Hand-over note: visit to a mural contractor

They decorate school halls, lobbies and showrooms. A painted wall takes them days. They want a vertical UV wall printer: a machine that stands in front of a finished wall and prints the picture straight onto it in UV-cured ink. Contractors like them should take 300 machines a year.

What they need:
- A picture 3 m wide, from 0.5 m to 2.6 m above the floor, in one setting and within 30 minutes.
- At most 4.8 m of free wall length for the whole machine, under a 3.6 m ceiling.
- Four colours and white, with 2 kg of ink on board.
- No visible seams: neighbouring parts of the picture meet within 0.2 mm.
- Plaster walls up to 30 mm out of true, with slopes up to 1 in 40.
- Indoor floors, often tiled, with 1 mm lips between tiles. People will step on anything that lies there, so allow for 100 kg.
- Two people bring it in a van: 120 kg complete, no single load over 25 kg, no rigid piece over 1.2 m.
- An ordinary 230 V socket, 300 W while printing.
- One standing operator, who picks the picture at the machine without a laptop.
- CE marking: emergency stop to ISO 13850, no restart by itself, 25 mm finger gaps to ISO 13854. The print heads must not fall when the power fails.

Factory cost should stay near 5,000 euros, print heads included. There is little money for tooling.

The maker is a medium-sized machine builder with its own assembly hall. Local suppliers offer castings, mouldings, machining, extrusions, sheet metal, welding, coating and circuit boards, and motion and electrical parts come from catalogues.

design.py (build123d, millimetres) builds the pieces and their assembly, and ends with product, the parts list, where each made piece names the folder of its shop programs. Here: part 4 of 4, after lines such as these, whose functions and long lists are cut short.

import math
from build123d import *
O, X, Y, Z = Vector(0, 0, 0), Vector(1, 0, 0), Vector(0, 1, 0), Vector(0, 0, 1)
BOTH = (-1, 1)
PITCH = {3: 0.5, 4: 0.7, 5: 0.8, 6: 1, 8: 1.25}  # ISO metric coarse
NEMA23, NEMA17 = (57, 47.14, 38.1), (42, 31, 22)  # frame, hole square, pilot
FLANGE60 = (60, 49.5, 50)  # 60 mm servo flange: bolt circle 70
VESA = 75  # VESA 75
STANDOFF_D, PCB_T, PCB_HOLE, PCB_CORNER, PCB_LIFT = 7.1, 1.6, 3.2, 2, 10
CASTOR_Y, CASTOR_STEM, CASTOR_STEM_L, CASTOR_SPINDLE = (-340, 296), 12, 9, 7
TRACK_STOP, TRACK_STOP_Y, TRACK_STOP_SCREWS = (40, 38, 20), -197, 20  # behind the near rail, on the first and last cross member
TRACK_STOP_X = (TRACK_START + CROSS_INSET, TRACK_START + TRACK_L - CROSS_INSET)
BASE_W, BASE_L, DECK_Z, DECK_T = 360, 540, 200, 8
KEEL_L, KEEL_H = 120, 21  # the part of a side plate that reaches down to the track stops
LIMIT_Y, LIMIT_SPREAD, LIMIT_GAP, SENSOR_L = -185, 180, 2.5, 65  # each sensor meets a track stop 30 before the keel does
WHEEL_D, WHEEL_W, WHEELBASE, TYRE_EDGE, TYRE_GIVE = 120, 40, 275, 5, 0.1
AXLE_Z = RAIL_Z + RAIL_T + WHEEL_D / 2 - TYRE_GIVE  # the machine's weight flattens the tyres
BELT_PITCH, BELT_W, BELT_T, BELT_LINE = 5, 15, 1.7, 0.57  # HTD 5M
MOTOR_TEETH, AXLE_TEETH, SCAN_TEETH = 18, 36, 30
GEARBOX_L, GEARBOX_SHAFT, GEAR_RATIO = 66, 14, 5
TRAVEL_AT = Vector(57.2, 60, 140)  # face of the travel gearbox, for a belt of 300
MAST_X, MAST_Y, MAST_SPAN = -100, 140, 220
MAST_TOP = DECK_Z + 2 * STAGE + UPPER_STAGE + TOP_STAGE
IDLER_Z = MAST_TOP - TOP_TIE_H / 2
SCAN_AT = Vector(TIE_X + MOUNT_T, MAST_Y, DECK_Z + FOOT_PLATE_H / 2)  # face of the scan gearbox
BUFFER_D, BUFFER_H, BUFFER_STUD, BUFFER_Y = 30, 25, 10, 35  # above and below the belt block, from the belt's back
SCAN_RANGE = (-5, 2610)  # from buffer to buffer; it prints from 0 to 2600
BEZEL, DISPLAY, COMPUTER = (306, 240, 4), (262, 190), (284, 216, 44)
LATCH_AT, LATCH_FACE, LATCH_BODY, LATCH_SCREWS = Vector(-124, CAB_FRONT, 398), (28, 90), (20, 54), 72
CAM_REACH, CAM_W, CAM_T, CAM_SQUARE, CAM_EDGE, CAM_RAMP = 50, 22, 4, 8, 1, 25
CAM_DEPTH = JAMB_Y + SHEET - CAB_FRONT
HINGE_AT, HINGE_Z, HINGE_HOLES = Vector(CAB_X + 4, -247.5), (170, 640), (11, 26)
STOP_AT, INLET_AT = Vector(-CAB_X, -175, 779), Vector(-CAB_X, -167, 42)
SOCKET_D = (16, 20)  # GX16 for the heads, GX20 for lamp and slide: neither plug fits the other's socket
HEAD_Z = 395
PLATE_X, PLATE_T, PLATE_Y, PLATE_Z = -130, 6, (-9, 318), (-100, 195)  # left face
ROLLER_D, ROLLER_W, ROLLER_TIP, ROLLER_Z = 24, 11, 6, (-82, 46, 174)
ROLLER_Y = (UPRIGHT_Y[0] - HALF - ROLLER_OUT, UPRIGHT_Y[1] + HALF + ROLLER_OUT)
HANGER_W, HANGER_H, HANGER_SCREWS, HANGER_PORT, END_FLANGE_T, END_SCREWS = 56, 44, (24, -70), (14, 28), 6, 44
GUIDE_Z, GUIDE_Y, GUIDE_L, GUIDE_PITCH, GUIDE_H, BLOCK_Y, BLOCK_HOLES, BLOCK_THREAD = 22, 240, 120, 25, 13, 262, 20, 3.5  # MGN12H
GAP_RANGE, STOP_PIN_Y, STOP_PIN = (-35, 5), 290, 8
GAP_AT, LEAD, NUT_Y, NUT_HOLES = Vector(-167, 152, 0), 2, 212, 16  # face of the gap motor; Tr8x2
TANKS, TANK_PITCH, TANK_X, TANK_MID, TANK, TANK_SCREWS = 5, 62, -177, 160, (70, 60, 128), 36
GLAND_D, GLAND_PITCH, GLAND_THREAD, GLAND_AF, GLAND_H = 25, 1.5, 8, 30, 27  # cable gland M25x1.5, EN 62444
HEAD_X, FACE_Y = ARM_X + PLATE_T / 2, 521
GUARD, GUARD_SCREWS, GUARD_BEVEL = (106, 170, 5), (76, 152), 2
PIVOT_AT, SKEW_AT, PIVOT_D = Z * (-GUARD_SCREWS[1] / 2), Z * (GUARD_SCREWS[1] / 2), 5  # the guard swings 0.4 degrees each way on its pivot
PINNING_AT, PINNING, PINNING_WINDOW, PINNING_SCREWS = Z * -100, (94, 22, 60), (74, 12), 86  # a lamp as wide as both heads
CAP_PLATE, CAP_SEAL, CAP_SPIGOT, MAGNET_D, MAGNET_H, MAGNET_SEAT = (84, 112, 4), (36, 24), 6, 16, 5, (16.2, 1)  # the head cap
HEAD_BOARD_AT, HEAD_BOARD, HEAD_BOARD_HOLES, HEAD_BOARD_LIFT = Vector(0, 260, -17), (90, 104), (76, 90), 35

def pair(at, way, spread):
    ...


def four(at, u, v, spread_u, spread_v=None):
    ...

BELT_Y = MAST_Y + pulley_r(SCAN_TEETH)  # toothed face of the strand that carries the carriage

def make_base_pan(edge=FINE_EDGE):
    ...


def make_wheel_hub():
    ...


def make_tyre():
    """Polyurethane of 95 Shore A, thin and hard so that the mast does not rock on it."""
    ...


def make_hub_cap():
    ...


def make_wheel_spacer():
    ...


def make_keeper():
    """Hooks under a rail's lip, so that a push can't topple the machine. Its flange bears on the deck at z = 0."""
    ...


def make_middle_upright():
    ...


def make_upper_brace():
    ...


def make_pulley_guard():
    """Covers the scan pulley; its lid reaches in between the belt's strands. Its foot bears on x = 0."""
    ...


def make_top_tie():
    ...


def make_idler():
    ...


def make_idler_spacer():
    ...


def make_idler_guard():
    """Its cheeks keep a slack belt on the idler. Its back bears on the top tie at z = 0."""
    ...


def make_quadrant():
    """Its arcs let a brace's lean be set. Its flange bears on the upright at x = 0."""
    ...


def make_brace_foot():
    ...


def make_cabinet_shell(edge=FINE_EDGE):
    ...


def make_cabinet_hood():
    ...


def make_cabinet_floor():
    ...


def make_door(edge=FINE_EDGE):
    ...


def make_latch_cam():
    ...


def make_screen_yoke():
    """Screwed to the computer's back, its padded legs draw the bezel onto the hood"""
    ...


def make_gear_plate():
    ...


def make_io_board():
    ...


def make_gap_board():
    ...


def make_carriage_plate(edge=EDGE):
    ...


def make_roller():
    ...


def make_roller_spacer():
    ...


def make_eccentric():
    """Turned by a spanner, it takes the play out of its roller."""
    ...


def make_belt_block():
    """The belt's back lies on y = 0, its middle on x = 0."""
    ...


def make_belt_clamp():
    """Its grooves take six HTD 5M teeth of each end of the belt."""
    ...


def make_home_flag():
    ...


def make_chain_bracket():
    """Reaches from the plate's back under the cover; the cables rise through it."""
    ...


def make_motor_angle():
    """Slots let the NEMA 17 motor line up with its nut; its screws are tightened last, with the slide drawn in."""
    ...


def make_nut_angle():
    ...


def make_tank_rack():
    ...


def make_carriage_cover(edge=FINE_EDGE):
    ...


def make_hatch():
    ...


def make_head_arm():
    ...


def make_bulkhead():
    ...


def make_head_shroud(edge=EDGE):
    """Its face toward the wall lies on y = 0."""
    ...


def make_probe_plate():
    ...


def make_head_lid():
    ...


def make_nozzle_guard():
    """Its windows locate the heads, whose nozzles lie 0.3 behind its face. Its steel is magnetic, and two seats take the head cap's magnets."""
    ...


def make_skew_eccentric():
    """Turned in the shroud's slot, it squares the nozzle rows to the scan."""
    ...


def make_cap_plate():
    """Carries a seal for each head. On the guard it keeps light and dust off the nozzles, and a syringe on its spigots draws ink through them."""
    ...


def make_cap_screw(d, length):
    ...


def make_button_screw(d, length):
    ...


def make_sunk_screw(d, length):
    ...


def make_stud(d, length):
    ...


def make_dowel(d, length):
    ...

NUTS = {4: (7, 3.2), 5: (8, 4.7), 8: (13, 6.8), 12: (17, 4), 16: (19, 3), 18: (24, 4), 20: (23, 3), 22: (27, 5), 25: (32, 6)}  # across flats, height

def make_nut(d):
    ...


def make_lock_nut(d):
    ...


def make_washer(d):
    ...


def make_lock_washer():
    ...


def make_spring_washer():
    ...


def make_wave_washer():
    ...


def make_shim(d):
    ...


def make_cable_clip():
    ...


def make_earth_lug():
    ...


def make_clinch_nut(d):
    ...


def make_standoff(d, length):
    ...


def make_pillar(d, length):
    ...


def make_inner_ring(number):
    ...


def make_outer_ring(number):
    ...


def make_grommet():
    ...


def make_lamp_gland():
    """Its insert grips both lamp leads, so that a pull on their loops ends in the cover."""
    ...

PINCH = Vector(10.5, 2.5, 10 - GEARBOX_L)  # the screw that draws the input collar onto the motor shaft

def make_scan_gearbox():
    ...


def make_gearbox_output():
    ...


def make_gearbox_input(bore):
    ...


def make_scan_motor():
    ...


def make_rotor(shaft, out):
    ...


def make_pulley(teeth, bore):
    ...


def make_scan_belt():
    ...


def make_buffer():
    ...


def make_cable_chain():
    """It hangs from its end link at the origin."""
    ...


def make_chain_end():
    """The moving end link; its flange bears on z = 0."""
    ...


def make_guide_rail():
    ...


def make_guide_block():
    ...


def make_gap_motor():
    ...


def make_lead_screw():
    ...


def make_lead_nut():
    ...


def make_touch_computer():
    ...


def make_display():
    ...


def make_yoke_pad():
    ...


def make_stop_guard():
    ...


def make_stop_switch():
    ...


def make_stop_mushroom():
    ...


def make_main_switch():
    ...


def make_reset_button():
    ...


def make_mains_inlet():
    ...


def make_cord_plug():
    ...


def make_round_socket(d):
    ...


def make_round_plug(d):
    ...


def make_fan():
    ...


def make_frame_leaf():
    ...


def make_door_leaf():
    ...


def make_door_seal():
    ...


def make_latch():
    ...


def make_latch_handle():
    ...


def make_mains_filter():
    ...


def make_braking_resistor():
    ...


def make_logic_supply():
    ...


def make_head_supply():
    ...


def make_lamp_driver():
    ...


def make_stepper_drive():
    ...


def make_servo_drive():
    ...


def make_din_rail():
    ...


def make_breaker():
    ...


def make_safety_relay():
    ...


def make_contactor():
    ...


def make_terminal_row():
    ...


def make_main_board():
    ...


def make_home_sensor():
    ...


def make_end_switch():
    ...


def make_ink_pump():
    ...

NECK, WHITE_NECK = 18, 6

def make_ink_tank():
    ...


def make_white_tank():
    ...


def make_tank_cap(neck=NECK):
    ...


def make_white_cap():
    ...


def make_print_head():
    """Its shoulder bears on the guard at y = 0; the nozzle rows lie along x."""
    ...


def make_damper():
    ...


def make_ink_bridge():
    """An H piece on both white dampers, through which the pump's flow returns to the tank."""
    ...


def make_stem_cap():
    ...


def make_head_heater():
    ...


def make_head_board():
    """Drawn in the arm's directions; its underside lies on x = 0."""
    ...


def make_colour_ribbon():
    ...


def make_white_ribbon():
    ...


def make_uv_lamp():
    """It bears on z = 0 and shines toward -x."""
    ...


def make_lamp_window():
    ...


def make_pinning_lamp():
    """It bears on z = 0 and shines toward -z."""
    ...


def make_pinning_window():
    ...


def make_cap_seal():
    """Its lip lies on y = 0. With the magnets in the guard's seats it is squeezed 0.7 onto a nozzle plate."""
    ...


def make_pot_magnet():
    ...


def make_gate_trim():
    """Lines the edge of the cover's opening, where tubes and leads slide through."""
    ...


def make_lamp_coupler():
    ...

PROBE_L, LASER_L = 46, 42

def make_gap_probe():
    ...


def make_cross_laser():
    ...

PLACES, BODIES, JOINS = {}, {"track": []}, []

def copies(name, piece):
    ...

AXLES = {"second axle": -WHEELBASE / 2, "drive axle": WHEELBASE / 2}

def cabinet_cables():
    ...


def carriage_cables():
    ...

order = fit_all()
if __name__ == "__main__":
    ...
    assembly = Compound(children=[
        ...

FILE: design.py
        *copies("Top tie", make_top_tie()),  # Top tie
        *copies("Scan gearbox", make_scan_gearbox()),  # Scan gearbox
        *copies("Scan gearbox output", make_gearbox_output()),  # Scan gearbox output
        *copies("Scan gearbox input", make_gearbox_input(14)),  # Scan gearbox input
        *copies("Scan motor", make_scan_motor()),  # Scan motor
        *copies("Scan rotor", make_rotor(14, 30)),  # Scan rotor
        *copies("Cap screw M5x16", make_cap_screw(5, 16)),  # Cap screw M5x16
        *copies("Scan pulley", make_pulley(SCAN_TEETH, GEARBOX_SHAFT)),  # Scan pulley
        *copies("Black quadrant", make_quadrant()),  # Black quadrant
        *copies("Bright quadrant", make_quadrant()),  # Bright quadrant
        *copies("Button screw M6x12", make_button_screw(6, 12)),  # Button screw M6x12
        *copies("Brace", make_middle_upright()),  # Brace
        *copies("Upper brace", make_upper_brace()),  # Upper brace
        *copies("Brace foot", make_brace_foot()),  # Brace foot
        *copies("Button screw M6x10", make_button_screw(6, 10)),  # Button screw M6x10
        *copies("Idler", make_idler()),  # Idler
        *copies("Inner ring 608", make_inner_ring(608)),  # Inner ring 608
        *copies("Outer ring 608", make_outer_ring(608)),  # Outer ring 608
        *copies("Shim 8", make_shim(8)),  # Shim 8
        *copies("Idler guard", make_idler_guard()),  # Idler guard
        *copies("Idler spacer", make_idler_spacer()),  # Idler spacer
        *copies("Cap screw M8x55", make_cap_screw(8, 55)),  # Cap screw M8x55
        *copies("Washer M8", make_washer(8)),  # Washer M8
        *copies("Lock nut M8", make_lock_nut(8)),  # Lock nut M8
        *copies("Cap screw M5x30", make_cap_screw(5, 30)),  # Cap screw M5x30
        *copies("Scan belt", make_scan_belt()),  # Scan belt
        *copies("Home sensor", make_home_sensor()),  # Home sensor
        *copies("Limit sensor", make_home_sensor()),  # Limit sensor
        *copies("Nut M12", make_nut(12)),  # Nut M12
        *copies("Pulley guard", make_pulley_guard()),  # Pulley guard
        *copies("Button screw M4x8", make_button_screw(4, 8)),  # Button screw M4x8
        *copies("Cable clip", make_cable_clip()),  # Cable clip
        *copies("Lock washer", make_lock_washer()),  # Lock washer
        *copies("Earth lug", make_earth_lug()),  # Earth lug
        *copies("Wheel spacer", make_wheel_spacer()),  # Wheel spacer
        *copies("Wave washer", make_wave_washer()),  # Wave washer
        *copies("Wheel hub", make_wheel_hub()),  # Wheel hub
        *copies("Tyre", make_tyre()),  # Tyre
        *copies("Hub cap", make_hub_cap()),  # Hub cap
        *copies("Sunk screw M5x16", make_sunk_screw(5, 16)),  # Sunk screw M5x16
        *copies("Base pan", make_base_pan()),  # Base pan
        *copies("Carriage plate", make_carriage_plate()),  # Carriage plate
        *copies("Dowel 8x24", make_dowel(8, 24)),  # Dowel 8x24
        *copies("Roller", make_roller()),  # Roller
        *copies("Inner ring 625", make_inner_ring(625)),  # Inner ring 625
        *copies("Outer ring 625", make_outer_ring(625)),  # Outer ring 625
        *copies("Shim 5", make_shim(5)),  # Shim 5
        *copies("Eccentric", make_eccentric()),  # Eccentric
        *copies("Roller spacer", make_roller_spacer()),  # Roller spacer
        *copies("Cap screw M5x45", make_cap_screw(5, 45)),  # Cap screw M5x45
        *copies("Lock nut M5", make_lock_nut(5)),  # Lock nut M5
        *copies("Home flag", make_home_flag()),  # Home flag
        *copies("Chain bracket", make_chain_bracket()),  # Chain bracket
        *copies("Guide rail", make_guide_rail()),  # Guide rail
        *copies("Guide block", make_guide_block()),  # Guide block
        *copies("Cap screw M3x8", make_cap_screw(3, 8)),  # Cap screw M3x8
        *copies("End switch", make_end_switch()),  # End switch
        *copies("Head shroud", make_head_shroud()),  # Head shroud
        *copies("Clinch nut M4", make_clinch_nut(4)),  # Clinch nut M4
        *copies("Nozzle guard", make_nozzle_guard()),  # Nozzle guard
        *copies("Dowel 5x10", make_dowel(PIVOT_D, 10)),  # Dowel 5x10
        *copies("Skew eccentric", make_skew_eccentric()),  # Skew eccentric
        *copies("Cap screw M4x20", make_cap_screw(4, 20)),  # Cap screw M4x20
        *copies("Pinning lamp", make_pinning_lamp()),  # Pinning lamp
        *copies("Pinning window", make_pinning_window()),  # Pinning window
        *copies("Button screw M4x6", make_button_screw(4, 6)),  # Button screw M4x6
        *copies("Head heater", make_head_heater()),  # Head heater
        *copies("Cross laser", make_cross_laser()),  # Cross laser
        *copies("Standoff M5x22", make_standoff(5, 22)),  # Standoff M5x22
        *copies("Probe plate", make_probe_plate()),  # Probe plate
        *copies("Gap probe", make_gap_probe()),  # Gap probe
        *copies("Nut M18", make_nut(18)),  # Nut M18
        *copies("Print head", make_print_head()),  # Print head
        *copies("Damper", make_damper()),  # Damper
        *copies("Stem cap", make_stem_cap()),  # Stem cap
        *copies("Ink bridge", make_ink_bridge()),  # Ink bridge
        *copies("Bulkhead", make_bulkhead()),  # Bulkhead
        *copies("Head arm", make_head_arm()),  # Head arm
        *copies("Dowel 3x12", make_dowel(3, 12)),  # Dowel 3x12
        *copies("Cap screw M3x16", make_cap_screw(3, 16)),  # Cap screw M3x16
        *copies("Button screw M3x8", make_button_screw(3, 8)),  # Button screw M3x8
        *copies("Head lid", make_head_lid()),  # Head lid
        *copies("UV lamp", make_uv_lamp()),  # UV lamp
        *copies("Lamp window", make_lamp_window()),  # Lamp window
        *copies("Cap screw M4x35", make_cap_screw(4, 35)),  # Cap screw M4x35
        *copies("Spring washer", make_spring_washer()),  # Spring washer
        *copies("Motor angle", make_motor_angle()),  # Motor angle
        *copies("Gap motor", make_gap_motor()),  # Gap motor
        *copies("Lead screw", make_lead_screw()),  # Lead screw
        *copies("Lead nut", make_lead_nut()),  # Lead nut
        *copies("Button screw M3x6", make_button_screw(3, 6)),  # Button screw M3x6
        *copies("Nut angle", make_nut_angle()),  # Nut angle
        *copies("Cap screw M3x6", make_cap_screw(3, 6)),  # Cap screw M3x6
        *copies("Ink pump", make_ink_pump()),  # Ink pump
        *copies("Pillar M3x10", make_pillar(3, 10)),  # Pillar M3x10
        *copies("Gap board", make_gap_board()),  # Gap board
        *copies("Pillar M3x35", make_pillar(3, 35)),  # Pillar M3x35
        *copies("Head board", make_head_board()),  # Head board
        *copies("Colour ribbon", make_colour_ribbon()),  # Colour ribbon
        *copies("White ribbon", make_white_ribbon()),  # White ribbon
        *copies("Tank rack", make_tank_rack()),  # Tank rack
        *copies("White tank", make_white_tank()),  # White tank
        *copies("White cap", make_white_cap()),  # White cap
        *copies("Ink tank", make_ink_tank()),  # Ink tank
        *copies("Tank cap", make_tank_cap()),  # Tank cap
        *copies("Buffer", make_buffer()),  # Buffer
        *copies("Belt block", make_belt_block()),  # Belt block
        *copies("Belt clamp", make_belt_clamp()),  # Belt clamp
        *copies("Cable chain", make_cable_chain()),  # Cable chain
        *copies("Chain end", make_chain_end()),  # Chain end
        *copies("Carriage cover", make_carriage_cover()),  # Carriage cover
        *copies("Clinch nut M3", make_clinch_nut(3)),  # Clinch nut M3
        *copies("Lamp gland", make_lamp_gland()),  # Lamp gland
        *copies("Nut M25", make_nut(GLAND_D)),  # Nut M25
        *copies("Gate trim", make_gate_trim()),  # Gate trim
        *copies("Hatch", make_hatch()),  # Hatch
        *copies("Lamp coupler", make_lamp_coupler()),  # Lamp coupler
        *copies("Cabinet shell", make_cabinet_shell()),  # Cabinet shell
        *copies("Cabinet floor", make_cabinet_floor()),  # Cabinet floor
        *copies("Cabinet hood", make_cabinet_hood()),  # Cabinet hood
        *copies("Standoff M5x12", make_standoff(5, 12)),  # Standoff M5x12
        *copies("Stud M4x10", make_stud(4, 10)),  # Stud M4x10
        *copies("Grommet", make_grommet()),  # Grommet
        *copies("Touch computer", make_touch_computer()),  # Touch computer
        *copies("Display", make_display()),  # Display
        *copies("Screen yoke", make_screen_yoke()),  # Screen yoke
        *copies("Yoke pad", make_yoke_pad()),  # Yoke pad
        *copies("Stop guard", make_stop_guard()),  # Stop guard
        *copies("Stop switch", make_stop_switch()),  # Stop switch
        *copies("Stop mushroom", make_stop_mushroom()),  # Stop mushroom
        *copies("Nut M22", make_nut(22)),  # Nut M22
        *copies("Reset button", make_reset_button()),  # Reset button
        *copies("Main switch", make_main_switch()),  # Main switch
        *copies("Mains inlet", make_mains_inlet()),  # Mains inlet
        *copies("Cord plug", make_cord_plug()),  # Cord plug
        *copies("Round socket", make_round_socket(SOCKET_D[0])),  # Round socket
        *copies("Nut M16", make_nut(16)),  # Nut M16
        *copies("Round plug", make_round_plug(SOCKET_D[0])),  # Round plug
        *copies("Power socket", make_round_socket(SOCKET_D[1])),  # Power socket
        *copies("Nut M20", make_nut(20)),  # Nut M20
        *copies("Power plug", make_round_plug(SOCKET_D[1])),  # Power plug
        *copies("Fan", make_fan()),  # Fan
        *copies("Button screw M4x30", make_button_screw(4, 30)),  # Button screw M4x30
        *copies("Door seal", make_door_seal()),  # Door seal
        *copies("Gear plate", make_gear_plate()),  # Gear plate
        *copies("Mains filter", make_mains_filter()),  # Mains filter
        *copies("DIN rail", make_din_rail()),  # DIN rail
        *copies("Logic supply", make_logic_supply()),  # Logic supply
        *copies("Stepper drive", make_stepper_drive()),  # Stepper drive
        *copies("Braking resistor", make_braking_resistor()),  # Braking resistor
        *copies("Servo drive", make_servo_drive()),  # Servo drive
        *copies("Head supply", make_head_supply()),  # Head supply
        *copies("Lamp driver", make_lamp_driver()),  # Lamp driver
        *copies("Breaker", make_breaker()),  # Breaker
        *copies("Terminal row", make_terminal_row()),  # Terminal row
        *copies("Safety relay", make_safety_relay()),  # Safety relay
        *copies("Contactor", make_contactor()),  # Contactor
        *copies("IO board", make_io_board()),  # IO board
        *copies("Main board", make_main_board()),  # Main board
        *copies("Button screw M5x10", make_button_screw(5, 10)),  # Button screw M5x10
        *copies("Door", make_door()),  # Door
        *copies("Latch", make_latch()),  # Latch
        *copies("Latch handle", make_latch_handle()),  # Latch handle
        *copies("Latch cam", make_latch_cam()),  # Latch cam
        *copies("Frame leaf", make_frame_leaf()),  # Frame leaf
        *copies("Door leaf", make_door_leaf()),  # Door leaf
        *copies("Cap plate", make_cap_plate()),  # Cap plate
        *copies("Cap seal", make_cap_seal()),  # Cap seal
        *copies("Pot magnet", make_pot_magnet()),  # Pot magnet
        *copies("Keeper", make_keeper()),  # Keeper
    ])

    WHITE, BLUE, BLACK, ALU, ZINC = "#eceef0 paint", "#0868b8 paint", "#1b1c20 paint", "aluminium", "zinc steel"
    DARK, BRONZE = "#16181d anodised aluminium", "#2b2618 anodised aluminium"
    STEEL, PLATE, LIGHT_SHEET, EXTRUDED, TURNING = "steel DC01", "aluminium 6061-T6", "aluminium 5052-H32", "aluminium 6063-T6", "free-cutting steel 11SMnPb30"
    STRONG, MILD = "structural steel S355", "mild steel S235"
    made = {
        "Rail": (STRONG, WHITE), "Wide rail": (STRONG, WHITE), "Cross member": (STRONG, WHITE), "Rail splice": (MILD, WHITE), "Track stop": (MILD, WHITE),
        "Deck": (PLATE, ALU), "Base side": (PLATE, ALU), "Base pan": (STEEL, "#d5d6d6 paint"), "Axle": ("hardened shaft steel", "blackened steel"),
        "Wheel hub": (PLATE, ALU), "Tyre": ("TPU", "black rubber"), "Hub cap": (PLATE, "#d9731a anodised aluminium"),
        "Wheel spacer": (PLATE, ALU), "Travel mount": (PLATE, ALU), "Keeper": (STRONG, BLACK),
        "Lower upright": (EXTRUDED, BRONZE), "Middle upright": (EXTRUDED, BRONZE), "Upper upright": (EXTRUDED, BRONZE), "Top upright": (EXTRUDED, DARK),
        "Brace": (EXTRUDED, DARK, "middle_upright"), "Upper brace": (EXTRUDED, DARK), "Splice bar": (MILD, ZINC),
        "Foot plate": (PLATE, DARK), "Bright tie": (PLATE, ALU, "tie"), "Black tie": (PLATE, DARK, "tie"), "Top tie": (PLATE, ALU),
        "Idler": (PLATE, ALU), "Idler spacer": (TURNING, ZINC), "Idler guard": (LIGHT_SHEET, ALU), "Brace foot": (STEEL, BLACK), "Stop angle": (STRONG, BLACK),
        "Black quadrant": (STEEL, BLACK, "quadrant"), "Bright quadrant": (STEEL, "#b9bcc2 paint", "quadrant"),
        "Cabinet shell": (STEEL, BLUE), "Cabinet hood": (STEEL, BLUE), "Cabinet floor": (STEEL, BLUE), "Door": (STEEL, WHITE),
        "Latch cam": (STRONG, ZINC), "Screen yoke": (STEEL, ZINC), "Gear plate": (PLATE, ALU),
        "IO board": ("FR4", "green plastic"), "Gap board": ("FR4", "green plastic"),
        "Carriage plate": (PLATE, DARK), "Roller": ("acetal (POM)", "black plastic"), "Roller spacer": (TURNING, ZINC), "Eccentric": (TURNING, ZINC),
        "Belt block": (PLATE, DARK), "Belt clamp": (PLATE, DARK), "Home flag": (STEEL, "blackened steel"), "Motor angle": (STRONG, ZINC), "Nut angle": (STRONG, ZINC),
        "Tank rack": (LIGHT_SHEET, DARK), "Carriage cover": (LIGHT_SHEET, BLACK), "Hatch": (LIGHT_SHEET, BLACK), "Chain bracket": (LIGHT_SHEET, DARK),
        "Head arm": (PLATE, DARK), "Bulkhead": (PLATE, DARK), "Head shroud": (LIGHT_SHEET, BLACK), "Head lid": (LIGHT_SHEET, BLACK),
        "Nozzle guard": ("stainless steel 430", "stainless steel"), "Probe plate": (LIGHT_SHEET, DARK), "Pulley guard": (STEEL, BLACK),
        "Skew eccentric": (TURNING, ZINC), "Cap plate": (PLATE, DARK),
    }

    def thread(d, spots, way, length, male=False, pitch=None):
        return [{"male": male, "d": d, "pitch": pitch or PITCH[d], "from": list(Vector(q)), "to": list(Vector(q) + way * length)} for q in spots]

    def gearbox_threads(motor, screw):
        return thread(5, four(O, X, Y, FLANGE60[1]), -Z, 12) + thread(screw, four(Z * -GEARBOX_L, X, Y, motor[1]), Z, 14)

    PLASTIC, GREY = "black plastic", "light grey plastic"
    CASTOR = "swivel castor 50 mm, 60 kg, with M12 stem and levelling foot for 150 kg"
    TRAVEL_GEARBOX, SCAN_GEARBOX = "planetary gearbox PLF60 5:1 for NEMA 23", "planetary gearbox PLF60 5:1 for a 60 mm servo"
    STEPPER = "closed-loop stepper motor NEMA 23, 24 V 3 A 1.2 N m, with 1000-line encoder"
    SERVO = "AC servo motor 60 mm, 230 V 400 W 1.27 N m, with 17-bit encoder and 24 V power-off brake"
    ACTUATOR = "stepper motor NEMA 17, 24 V 1 A 0.4 N m, with Tr8x2 lead screw and anti-backlash nut"
    PANEL_PC, STOP = "touch panel computer 13 inch, 24 V 30 W", "emergency stop switch 22 mm, latching, two normally closed contacts, 24 V 3 A"
    LAMP_UNIT, CHAIN, GUIDE = "UV LED lamp 395 nm, 48 V 80 W, air-cooled, with a loop-through lead", "cable chain 10 x 25, R50, with end links and tie combs", "linear guide MGN12H, rail 120"
    HINGE, LATCH = "cabinet hinge 40 x 38", "quarter-turn cabinet latch with detent and key lock"
    PINNING_UNIT = "UV LED pinning lamp 395 nm, 48 V 10 W, air-cooled"
    bought = {
        "Castor plate": (CASTOR, ZINC, 70, thread(CASTOR_STEM, [O], Z, CASTOR_STEM_L, True, 1.75)), "Castor fork": (CASTOR, ZINC, 140), "Castor wheel": (CASTOR, "dark grey rubber", 40),
        "Key": ("parallel key DIN 6885 A 5x5x22", "steel", 4),
        "Slot nut": ("serrated T-slot nut M6, slot 8", ZINC, 12, thread(6, [Z * -6], Z, 7.4)),
        "Travel gearbox": (TRAVEL_GEARBOX, ALU, 750, gearbox_threads(NEMA23, 4)), "Travel gearbox output": (TRAVEL_GEARBOX, "steel", 105), "Travel gearbox input": (TRAVEL_GEARBOX, "steel", 120, thread(3, [PINCH - Y * 3], -Y, 8)),
        "Scan gearbox": (SCAN_GEARBOX, BLACK, 750, gearbox_threads(FLANGE60, 5)), "Scan gearbox output": (SCAN_GEARBOX, "steel", 105), "Scan gearbox input": (SCAN_GEARBOX, "steel", 120, thread(3, [PINCH - Y * 3], -Y, 8)),
        "Travel motor": (STEPPER, BLACK, 620), "Travel rotor": (STEPPER, "steel", 230), "Scan motor": (SERVO, BLACK, 1450), "Scan rotor": (SERVO, "steel", 270),
        "Travel pulley": ("timing pulley HTD 5M-15, 18 teeth, bore 14 keyed", ALU, 30, thread(4, [(0, 7, 4)], Y, 6.5)),
        "Axle pulley": ("timing pulley HTD 5M-15, 36 teeth, bore 15 keyed", ALU, 120, thread(4, [(0, 7.5, 4)], Y, 6.5)),
        "Link pulley": ("timing pulley HTD 5M-15, 30 teeth, bore 15 keyed", ALU, 85, thread(4, [(0, 7.5, 4)], Y, 6.5)), "Link belt": ("timing belt HTD 700-5M-15", "black rubber", 42),
        "Scan pulley": ("timing pulley HTD 5M-15, 30 teeth, bore 14 keyed", ALU, 85, thread(4, [(0, 7, 4)], Y, 6.5)),
        "Travel belt": ("timing belt HTD 300-5M-15", "black rubber", 18), "Scan belt": ("open timing belt HTD 5M-15, steel cord, 6125 long", "black rubber", 380),
        "Wave washer": ("wave spring washer 15.5 x 21, 3 high when free", "steel", 1), "Spring washer": ("spring washer DIN 127 B 3", "steel", 0.1),
        "Shim 5": ("shim ring 5 x 8 x 1", "steel", 0.2), "Shim 8": ("shim ring 8 x 12 x 1", "steel", 0.5),
        "Cable clip": ("P-clip for a 6 mm cable", PLASTIC, 1), "Gate trim": ("self-adhesive edge strip for 1 mm sheet", "black rubber", 5),
        "Yoke pad": ("rubber edge channel for 2 mm sheet, 100 long", "black rubber", 5),
        "Buffer": ("rubber buffer 30 x 25 with M6 stud", "black rubber", 32, thread(6, [O], -Z, BUFFER_STUD, True)),
        "Cable chain": (CHAIN, PLASTIC, 480), "Chain end": (CHAIN, PLASTIC, 15, thread(4, pair(O, Y, END_SCREWS), -Z, END_FLANGE_T)),
        "Home sensor": ("inductive proximity sensor M12, 24 V, range 4 mm, NPN, normally open", "chrome", 35, thread(12, [O], Z, SENSOR_L, True, 1)),
        "Limit sensor": ("inductive proximity sensor M12, 24 V, range 4 mm, NPN, normally closed", "chrome", 35, thread(12, [O], Z, SENSOR_L, True, 1)),
        "End switch": ("flat inductive proximity sensor, 24 V, range 4 mm, PNP", PLASTIC, 10),
        "Guide rail": (GUIDE, "steel", 78), "Guide block": (GUIDE, "steel", 54, thread(3, four((BLOCK_Y - GUIDE_Y, 0, GUIDE_H), X, Y, BLOCK_HOLES), -Z, BLOCK_THREAD)),
        "Gap motor": (ACTUATOR, BLACK, 200, thread(3, four(O, X, Y, NEMA17[1]), -Z, 5)), "Lead screw": (ACTUATOR, "steel", 110),
        "Lead nut": (ACTUATOR, "brass", 16, thread(3, pair(Z * (NUT_Y - GAP_AT.Y), Y, NUT_HOLES), -Z, 4)),
        "Touch computer": (PANEL_PC, "#26282c paint", 2100, thread(4, four(Z * -COMPUTER[2], X, Y, VESA), Z, 8)), "Display": (PANEL_PC, "#2a2a70 plastic", 200),
        "Stop guard": ("guard collar for a 22 mm mushroom button", "#ecd92c plastic", 35),
        "Stop switch": (STOP, PLASTIC, 35, thread(22, [Z * 2], -Z, 14, True, 1)), "Stop mushroom": (STOP, "#b01218 plastic", 15),
        "Main switch": ("rotary switch 22 mm, two-pole, 250 V 10 A", PLASTIC, 45, thread(22, [O], -Z, 12, True, 1)),
        "Reset button": ("flush push button 22 mm, normally open, 24 V 3 A", PLASTIC, 30, thread(22, [O], -Z, 12, True, 1)),
        "Mains inlet": ("mains inlet IEC C14 with fuse, 250 V 6.3 A", PLASTIC, 20), "Cord plug": ("mains cord plug IEC C13, 250 V 10 A, three cores", PLASTIC, 35),
        "Fan": ("fan 80 x 25, 24 V 2 W", PLASTIC, 80),
        "Grommet": ("rubber grommet for a 32 mm hole", "black rubber", 5),
        "Lamp gland": ("cable gland M25x1.5, polyamide, with a two-hole insert for 9 and 7 mm", PLASTIC, 18, thread(GLAND_D, [O], -Z, GLAND_THREAD, True, GLAND_PITCH)),
        "Nut M25": ("gland lock nut M25x1.5, polyamide", PLASTIC, 3, thread(GLAND_D, [O], Z, NUTS[GLAND_D][1], pitch=GLAND_PITCH)),
        "Frame leaf": (HINGE, "chrome", 20), "Door leaf": (HINGE, "chrome", 18), "Door seal": ("self-adhesive soft polyurethane foam strip 6 x 3", "black foam", 6),
        "Latch": (LATCH, "#a4a6aa paint", 110, thread(4, pair(O, Y, LATCH_SCREWS), Z, 6)),
        "Latch handle": (LATCH, "chrome", 50, thread(5, [Z * (0.2 - CAM_DEPTH - CAM_T)], Z, 11.8)),
        "Lock washer": ("serrated lock washer DIN 6798 A 4.3", ZINC, 0.2), "Earth lug": ("crimp ring terminal M4, angled, 1.5 mm2", "brass", 1),
        "Mains filter": ("mains filter 250 V 6 A", ZINC, 130), "DIN rail": ("top-hat rail 35 x 7.5, 230 long", ZINC, 70),
        "Breaker": ("circuit breaker, two-pole, 230 V C6", GREY, 200), "Contactor": ("contactor, three-pole with mirror contact, 230 V 20 A, coil 24 V 2 W", GREY, 210),
        "Safety relay": ("safety relay, two channels, monitored reset, three safety contacts 6 A, 24 V 2 W", "#ecd92c plastic", 180),
        "Braking resistor": ("braking resistor 200 ohm 80 W in an aluminium case, with thermostat", ALU, 200),
        "Terminal row": ("terminal blocks, 10 ways, 2.5 mm2, with earth foot", "grey plastic", 90),
        "Logic supply": ("power supply 230 V to 24 V 350 W", ALU, 760), "Head supply": ("power supply 230 V to 42 V 75 W", ALU, 250),
        "Lamp driver": ("LED driver 230 V to 48 V 100 W, with enable input", ALU, 450), "Stepper drive": ("closed-loop stepper driver 24 V 5 A", BLACK, 280),
        "Servo drive": ("servo driver 230 V 400 W, 8.4 A peak, with brake chopper and safe torque off", "dark grey plastic", 850), "Main board": ("printer main board with USB 3.0, 24 V 8 W", "green plastic", 130),
        "Head board": ("driver board for two piezo heads, 42 V 25 W, with heat sinks", "green plastic", 110),
        "Print head": ("piezo print head, four channels, 42 V", PLASTIC, 70), "Damper": ("self-sealing ink damper, UV-opaque, for tanks above the head", PLASTIC, 8),
        "Ink bridge": ("four-way H connector for ink tube", PLASTIC, 3), "Stem cap": ("blanking cap for a 3 mm stem", "black rubber", 0.2),
        "Head heater": ("self-adhesive PTC heater pad 24 V 10 W, 45 C, with thermostat and thermal fuse", "red plastic", 8),
        "Colour ribbon": ("flat flexible cable, 20 wide, 220 long", "white plastic", 3), "White ribbon": ("flat flexible cable, 20 wide, 230 long", "white plastic", 3),
        "Ink pump": ("diaphragm ink pump 24 V 3 W", PLASTIC, 70),
        "Ink tank": ("light-tight ink tank 400 ml with brass inserts", PLASTIC, 95, thread(4, pair(O, Y, TANK_SCREWS), Z, 7.5) + thread(36, [Z * TANK[2]], Z, NECK, True, 2)),
        "White tank": ("light-tight ink tank 400 ml with brass inserts and stirrer 24 V 1 W", PLASTIC, 130, thread(4, pair(O, Y, TANK_SCREWS), Z, 7.5) + thread(36, [Z * TANK[2]], Z, WHITE_NECK, True, 2)),
        "Tank cap": ("vented tank cap 36", PLASTIC, 10, thread(36, [Z], Z, NECK - 1, pitch=2)), "White cap": ("low vented tank cap 36", PLASTIC, 6, thread(36, [Z], Z, WHITE_NECK - 1, pitch=2)),
        "UV lamp": (LAMP_UNIT, "#2a2b30 paint", 520), "Lamp window": (LAMP_UNIT, "#8f6cff plastic", 10),
        "Pinning lamp": (PINNING_UNIT, "#2a2b30 paint", 160, thread(3, pair(O, X, PINNING_SCREWS), Z, 8)), "Pinning window": (PINNING_UNIT, "#8f6cff plastic", 4),
        "Cap seal": ("capping cup for a print head, EPDM rubber, with Luer socket", "black rubber", 3),
        "Pot magnet": ("pot magnet 16 x 5 with M4 thread, 40 N", "chrome", 7, thread(4, [O], Z, MAGNET_H)),
        "Lamp coupler": ("surface-mounted connector, 4 pins, 10 A", PLASTIC, 25),
        "Gap probe": ("ultrasonic distance sensor M18, 20 to 150 mm, 24 V, analogue output 0-10 V, with M12 plug", "#d6c020 plastic", 30, thread(18, [Z * 4.5], -Z, PROBE_L - 7.5, True, 1)),
        "Cross laser": ("cross-line laser module M12, 5 V 1 mW", "brass", 20, thread(12, [Z * 4.5], -Z, LASER_L + 4.5, True, 1)),
    }
    for kind, d, pins in zip(("Round", "Power"), SOCKET_D, (8, 6)):
        bought[f"{kind} socket"] = (f"circular socket GX{d}, {pins} pins, 5 A", "chrome", d - 4, thread(d, [O], -Z, 9, True, 1) + thread(d, [Z * 2], Z, 8, True, 1))
        bought[f"{kind} plug"] = (f"circular plug GX{d}, {pins} pins, 5 A", "chrome", d + 2, thread(d, [Z * 3], Z, 7, pitch=1))
    for d in (12, 16, 18, 20, 22):
        bought[f"Nut M{d}"] = (f"panel nut M{d}x1", PLASTIC if d in (18, 22) else "chrome", 2, thread(d, [O], Z, NUTS[d][1], pitch=1))
    for d, grams in ((5, 2.5), (8, 9)):
        bought[f"Washer M{d}"] = (f"heavy washer DIN 7349 for M{d}", ZINC, grams)
    for length in (PCB_LIFT, HEAD_BOARD_LIFT):
        bought[f"Pillar M3x{length}"] = (f"hexagon pillar M3x{length}, male and female", "brass", length / 5, thread(3, [O], -Z, 5, True) + thread(3, [Z * length], -Z, 7))
    standard = {"Cap screw": "ISO4762", "Button screw": "ISO7380", "Sunk screw": "ISO10642", "Set screw": "ISO4026", "Nut": "ISO4032", "Thin nut": "ISO4035", "Lock nut": "ISO7040",
                "Dowel": "ISO2338", "Clinch nut": "CLINCH", "Stud": "STUD", "Standoff": "STANDOFF", "Inner ring": "BEARING", "Outer ring": "BEARING"}

    def entry(name):
        if name in made:
            return {"folder": name.lower().replace(" ", "_"), **dict(zip(("material", "finish", "folder"), made[name]))}
        if name in bought:
            return dict(zip(("bought", "finish", "grams", "threads"), bought[name]))
        kind, size = name.rsplit(" ", 1)
        return {"bought": f"{standard[kind]} {size}"}

    def hinge(name, carrier, at, axis, **more):
        return {"name": name, "type": "hinge", "on": carrier, "moves": name, "at": list(Vector(at)), "axis": list(axis), **more}

    def slide(name, carrier, moves, at, axis, span, **more):
        return {"name": name, "type": "slide", "on": carrier, "moves": moves, "at": list(Vector(at)), "axis": list(axis), "range": list(span), **more}

    rollers = [(y, z) for y in ROLLER_Y for z in ROLLER_Z]
    travel_range = [x - s * (TRACK_STOP[0] + KEEL_L) / 2 for x, s in zip(TRACK_STOP_X, BOTH)]
    product = {
        "name": "Vertical UV wall printer",
        "yearly": 300,
        "pieces": {name: entry(name) for name in PLACES},
        "bodies": BODIES,
        "joins": JOINS,
        # Each pair is screwed together, its dowel holes are drilled and reamed through both, and it stays a matched set
        "tolerances": {"together": [["Deck", "Base side"], ["Bulkhead", "Head arm"]]},
        "joints": [
            slide("travel", "track", "machine", Z * AXLE_Z, X, travel_range, lifts_off=True),
            *[hinge(name, "machine", (x, 0, AXLE_Z), Y) for name, x in AXLES.items()],
            hinge("travel shaft", "machine", TRAVEL_AT, Y),
            hinge("travel rotor", "machine", TRAVEL_AT - Y * GEARBOX_L, Y),
            slide("scan", "machine", "carriage", (MAST_X, BELT_Y + BELT_LINE, HEAD_Z), Z, SCAN_RANGE),
            hinge("scan shaft", "machine", SCAN_AT, X),
            hinge("scan rotor", "machine", SCAN_AT + X * GEARBOX_L, X),
            hinge("idler", "machine", (MAST_X, MAST_Y, IDLER_Z), X),
            *[hinge(f"roller {k + 1}", "carriage", (MAST_X, y, HEAD_Z + z), X) for k, (y, z) in enumerate(rollers)],
            slide("gap", "carriage", "head", (PLATE_X - GUIDE_H / 2, BLOCK_Y, HEAD_Z), Y, GAP_RANGE),
            hinge("gap screw", "carriage", GAP_AT + Z * HEAD_Z, Y),
            hinge("door", "machine", HINGE_AT + Z * (DECK_Z + HINGE_Z[0]), Z, range=[0, 160], after={"latch": 90}),  # until the hinges' screw heads all but meet
            hinge("latch", "door", LATCH_AT + Z * DECK_Z, Y, range=[0, 90], holds_by=["Latch-1", "Latch handle-1"]),
            slide("stop button", "machine", "stop button", STOP_AT + Z * DECK_Z, X, (0, 4), holds_by=["Stop switch-1", "Stop mushroom-1"]),
        ],
        "stops": [
            *[{"joint": "travel", "at": end, "between": ["Base side-1", f"Track stop-{k}"]} for k, end in enumerate(travel_range, 1)],
            *[{"joint": "scan", "at": end, "between": [f"Buffer-{k}", f"Stop angle-{k}"]} for k, end in enumerate(SCAN_RANGE, 1)],
            *[{"joint": "gap", "at": end, "between": ["Head arm-1", "Dowel 8x24-1"]} for end in GAP_RANGE],
        ],

        "couples": [
            {"follows": "drive axle", "drive": "travel", "ratio": 360 / (math.pi * WHEEL_D), "between": ["Tyre-3", "Rail-2"], "friction": True},
            {"follows": "second axle", "drive": "drive axle", "between": ["Link pulley-1", "Link pulley-2"], "belt": "Link belt-1"},
            {"follows": "travel shaft", "drive": "drive axle", "between": ["Travel pulley-1", "Axle pulley-1"], "belt": "Travel belt-1"},
            {"follows": "travel rotor", "drive": "travel shaft", "ratio": GEAR_RATIO, "between": ["Travel gearbox input-1", "Travel gearbox output-1"], "unit": True},
            {"follows": "scan shaft", "drive": "scan", "ratio": 360 / (SCAN_TEETH * BELT_PITCH), "between": ["Scan pulley-1", "Belt clamp-1"], "belt": "Scan belt-1"},
            {"follows": "scan rotor", "drive": "scan shaft", "ratio": GEAR_RATIO, "between": ["Scan gearbox input-1", "Scan gearbox output-1"], "unit": True},
            {"follows": "idler", "drive": "scan shaft", "between": ["Idler-1", "Scan pulley-1"], "belt": "Scan belt-1"},
            *[{"follows": f"roller {k + 1}", "drive": "scan", "between": [f"Roller-{k + 1}", f"Lower upright-{1 + (y > MAST_Y)}"], "friction": True} for k, (y, _) in enumerate(rollers)],
            {"follows": "gap screw", "drive": "gap", "ratio": -360 / LEAD, "between": ["Lead screw-1", "Lead nut-1"], "unit": True},
        ],
        # For level track only: without its keepers the machine tips along it at 8 degrees, or 6 with the carriage up; across it at 15 and 11.
        # A dead stop from full travel speed has a tenth of the energy that tipping takes.
        # Travel ramps at 200 mm/s2, which takes 15 N, lifts no wheel, and stops the machine 25 past a limit sensor.
        # A step in the wall that the gap slide can't follow halts the scan, in 30 of the 45 by which the probes lead the guard.
        "drives": [
            {"joint": "travel", "by": ["Travel motor-1", "Travel rotor-1"], "rated": 85, "peak": 170, "speed": 100, "acceleration": 200},  # 0.6 N m at speed x 10 x 0.85 on a 60 mm radius
            {"joint": "scan", "by": ["Scan motor-1", "Scan rotor-1"], "rated": 250, "peak": 600, "speed": 700, "brake": True},  # 1.27 N m x 5 on a 24 mm radius
            {"joint": "gap", "by": ["Gap motor-1", "Lead screw-1"], "rated": 150, "peak": 300, "speed": 20},  # 0.2 N m at speed x 0.25 on a lead of 2
        ],
        "tools": [{"on": "Nozzle guard-1", "at": [HEAD_X, FACE_Y + GUARD[2], HEAD_Z], "payload_kg": 2}],
        # 230 V, 6.3 A fuse: inlet, main switch, filter, C6 breaker, terminals; then both supplies and the contactor. Earth: inlet, terminals, shell stud, door stud, deck, mast.
        # 230 V behind two poles of the contactor, 3 A: servo drive and lamp driver. The braking resistor takes the 65 W of a down pass from the servo drive.
        # 24 V, 14.6 A, logic supply: computer, main board, I/O board with fan, safety relay, home sensor and three limit sensors.
        # 24 V behind a contact of the safety relay and the contactor's third pole, 5 A: by the I/O board to stepper drive, brake and, by the power cable in the chain, the gap board.
        # Stop button: its two contacts hold the safety relay, whose three contacts open the contactor's coil, that 24 V and the servo's safe torque off.
        # The relay pulls in again only by the reset button, which lies in series with the contactor's mirror contact. The contactor closes last and takes the inrush.
        # 42 V, 1.8 A, head supply: main board, data cable in the chain, head board, ribbons, heads.
        # 48 V, 1.9 A, lamp driver: power cable in the chain, gap board, spare loop, coupler, lamp, pinning lamp. The main board enables it while printing.
        # Scan servo: power and encoder leads to the servo drive; brake, home and top limit leads to the I/O board; all through the back grommet.
        # Travel stepper: power and encoder leads to the stepper drive, both limit leads to the I/O board, all through the floor grommet. Both drives take their pulses from the main board.
        # Gap board, one lead each: gap motor, two probes, two end switches, laser, heater, pump, stirrer.
        "cables": cabinet_cables() + carriage_cables(),
        "order": order,
        # A print steps 8 a pass: the pinning lamp gels each layer under the heads, and every stripe then passes the main lamp's window at least twice.
        "show": [
            {"move": {"gap": -30, "travel": -900}, "seconds": 1.2},
            {"move": {"gap": 2}, "seconds": 0.4},
            {"move": {"scan": 2400}, "seconds": 1.6},
            {"move": {"travel": -892}, "seconds": 0.4},
            {"move": {"scan": 100}, "seconds": 1.6},
            {"move": {"travel": -884}, "seconds": 0.4},
            {"move": {"scan": 1200}, "seconds": 0.9},
        ],
        "spec": {"grams": 99000, "volts": 230, "watts": 300, "hot": {"Head heater-1": 45}, "size": [None, None, MAST_TOP]},
    }
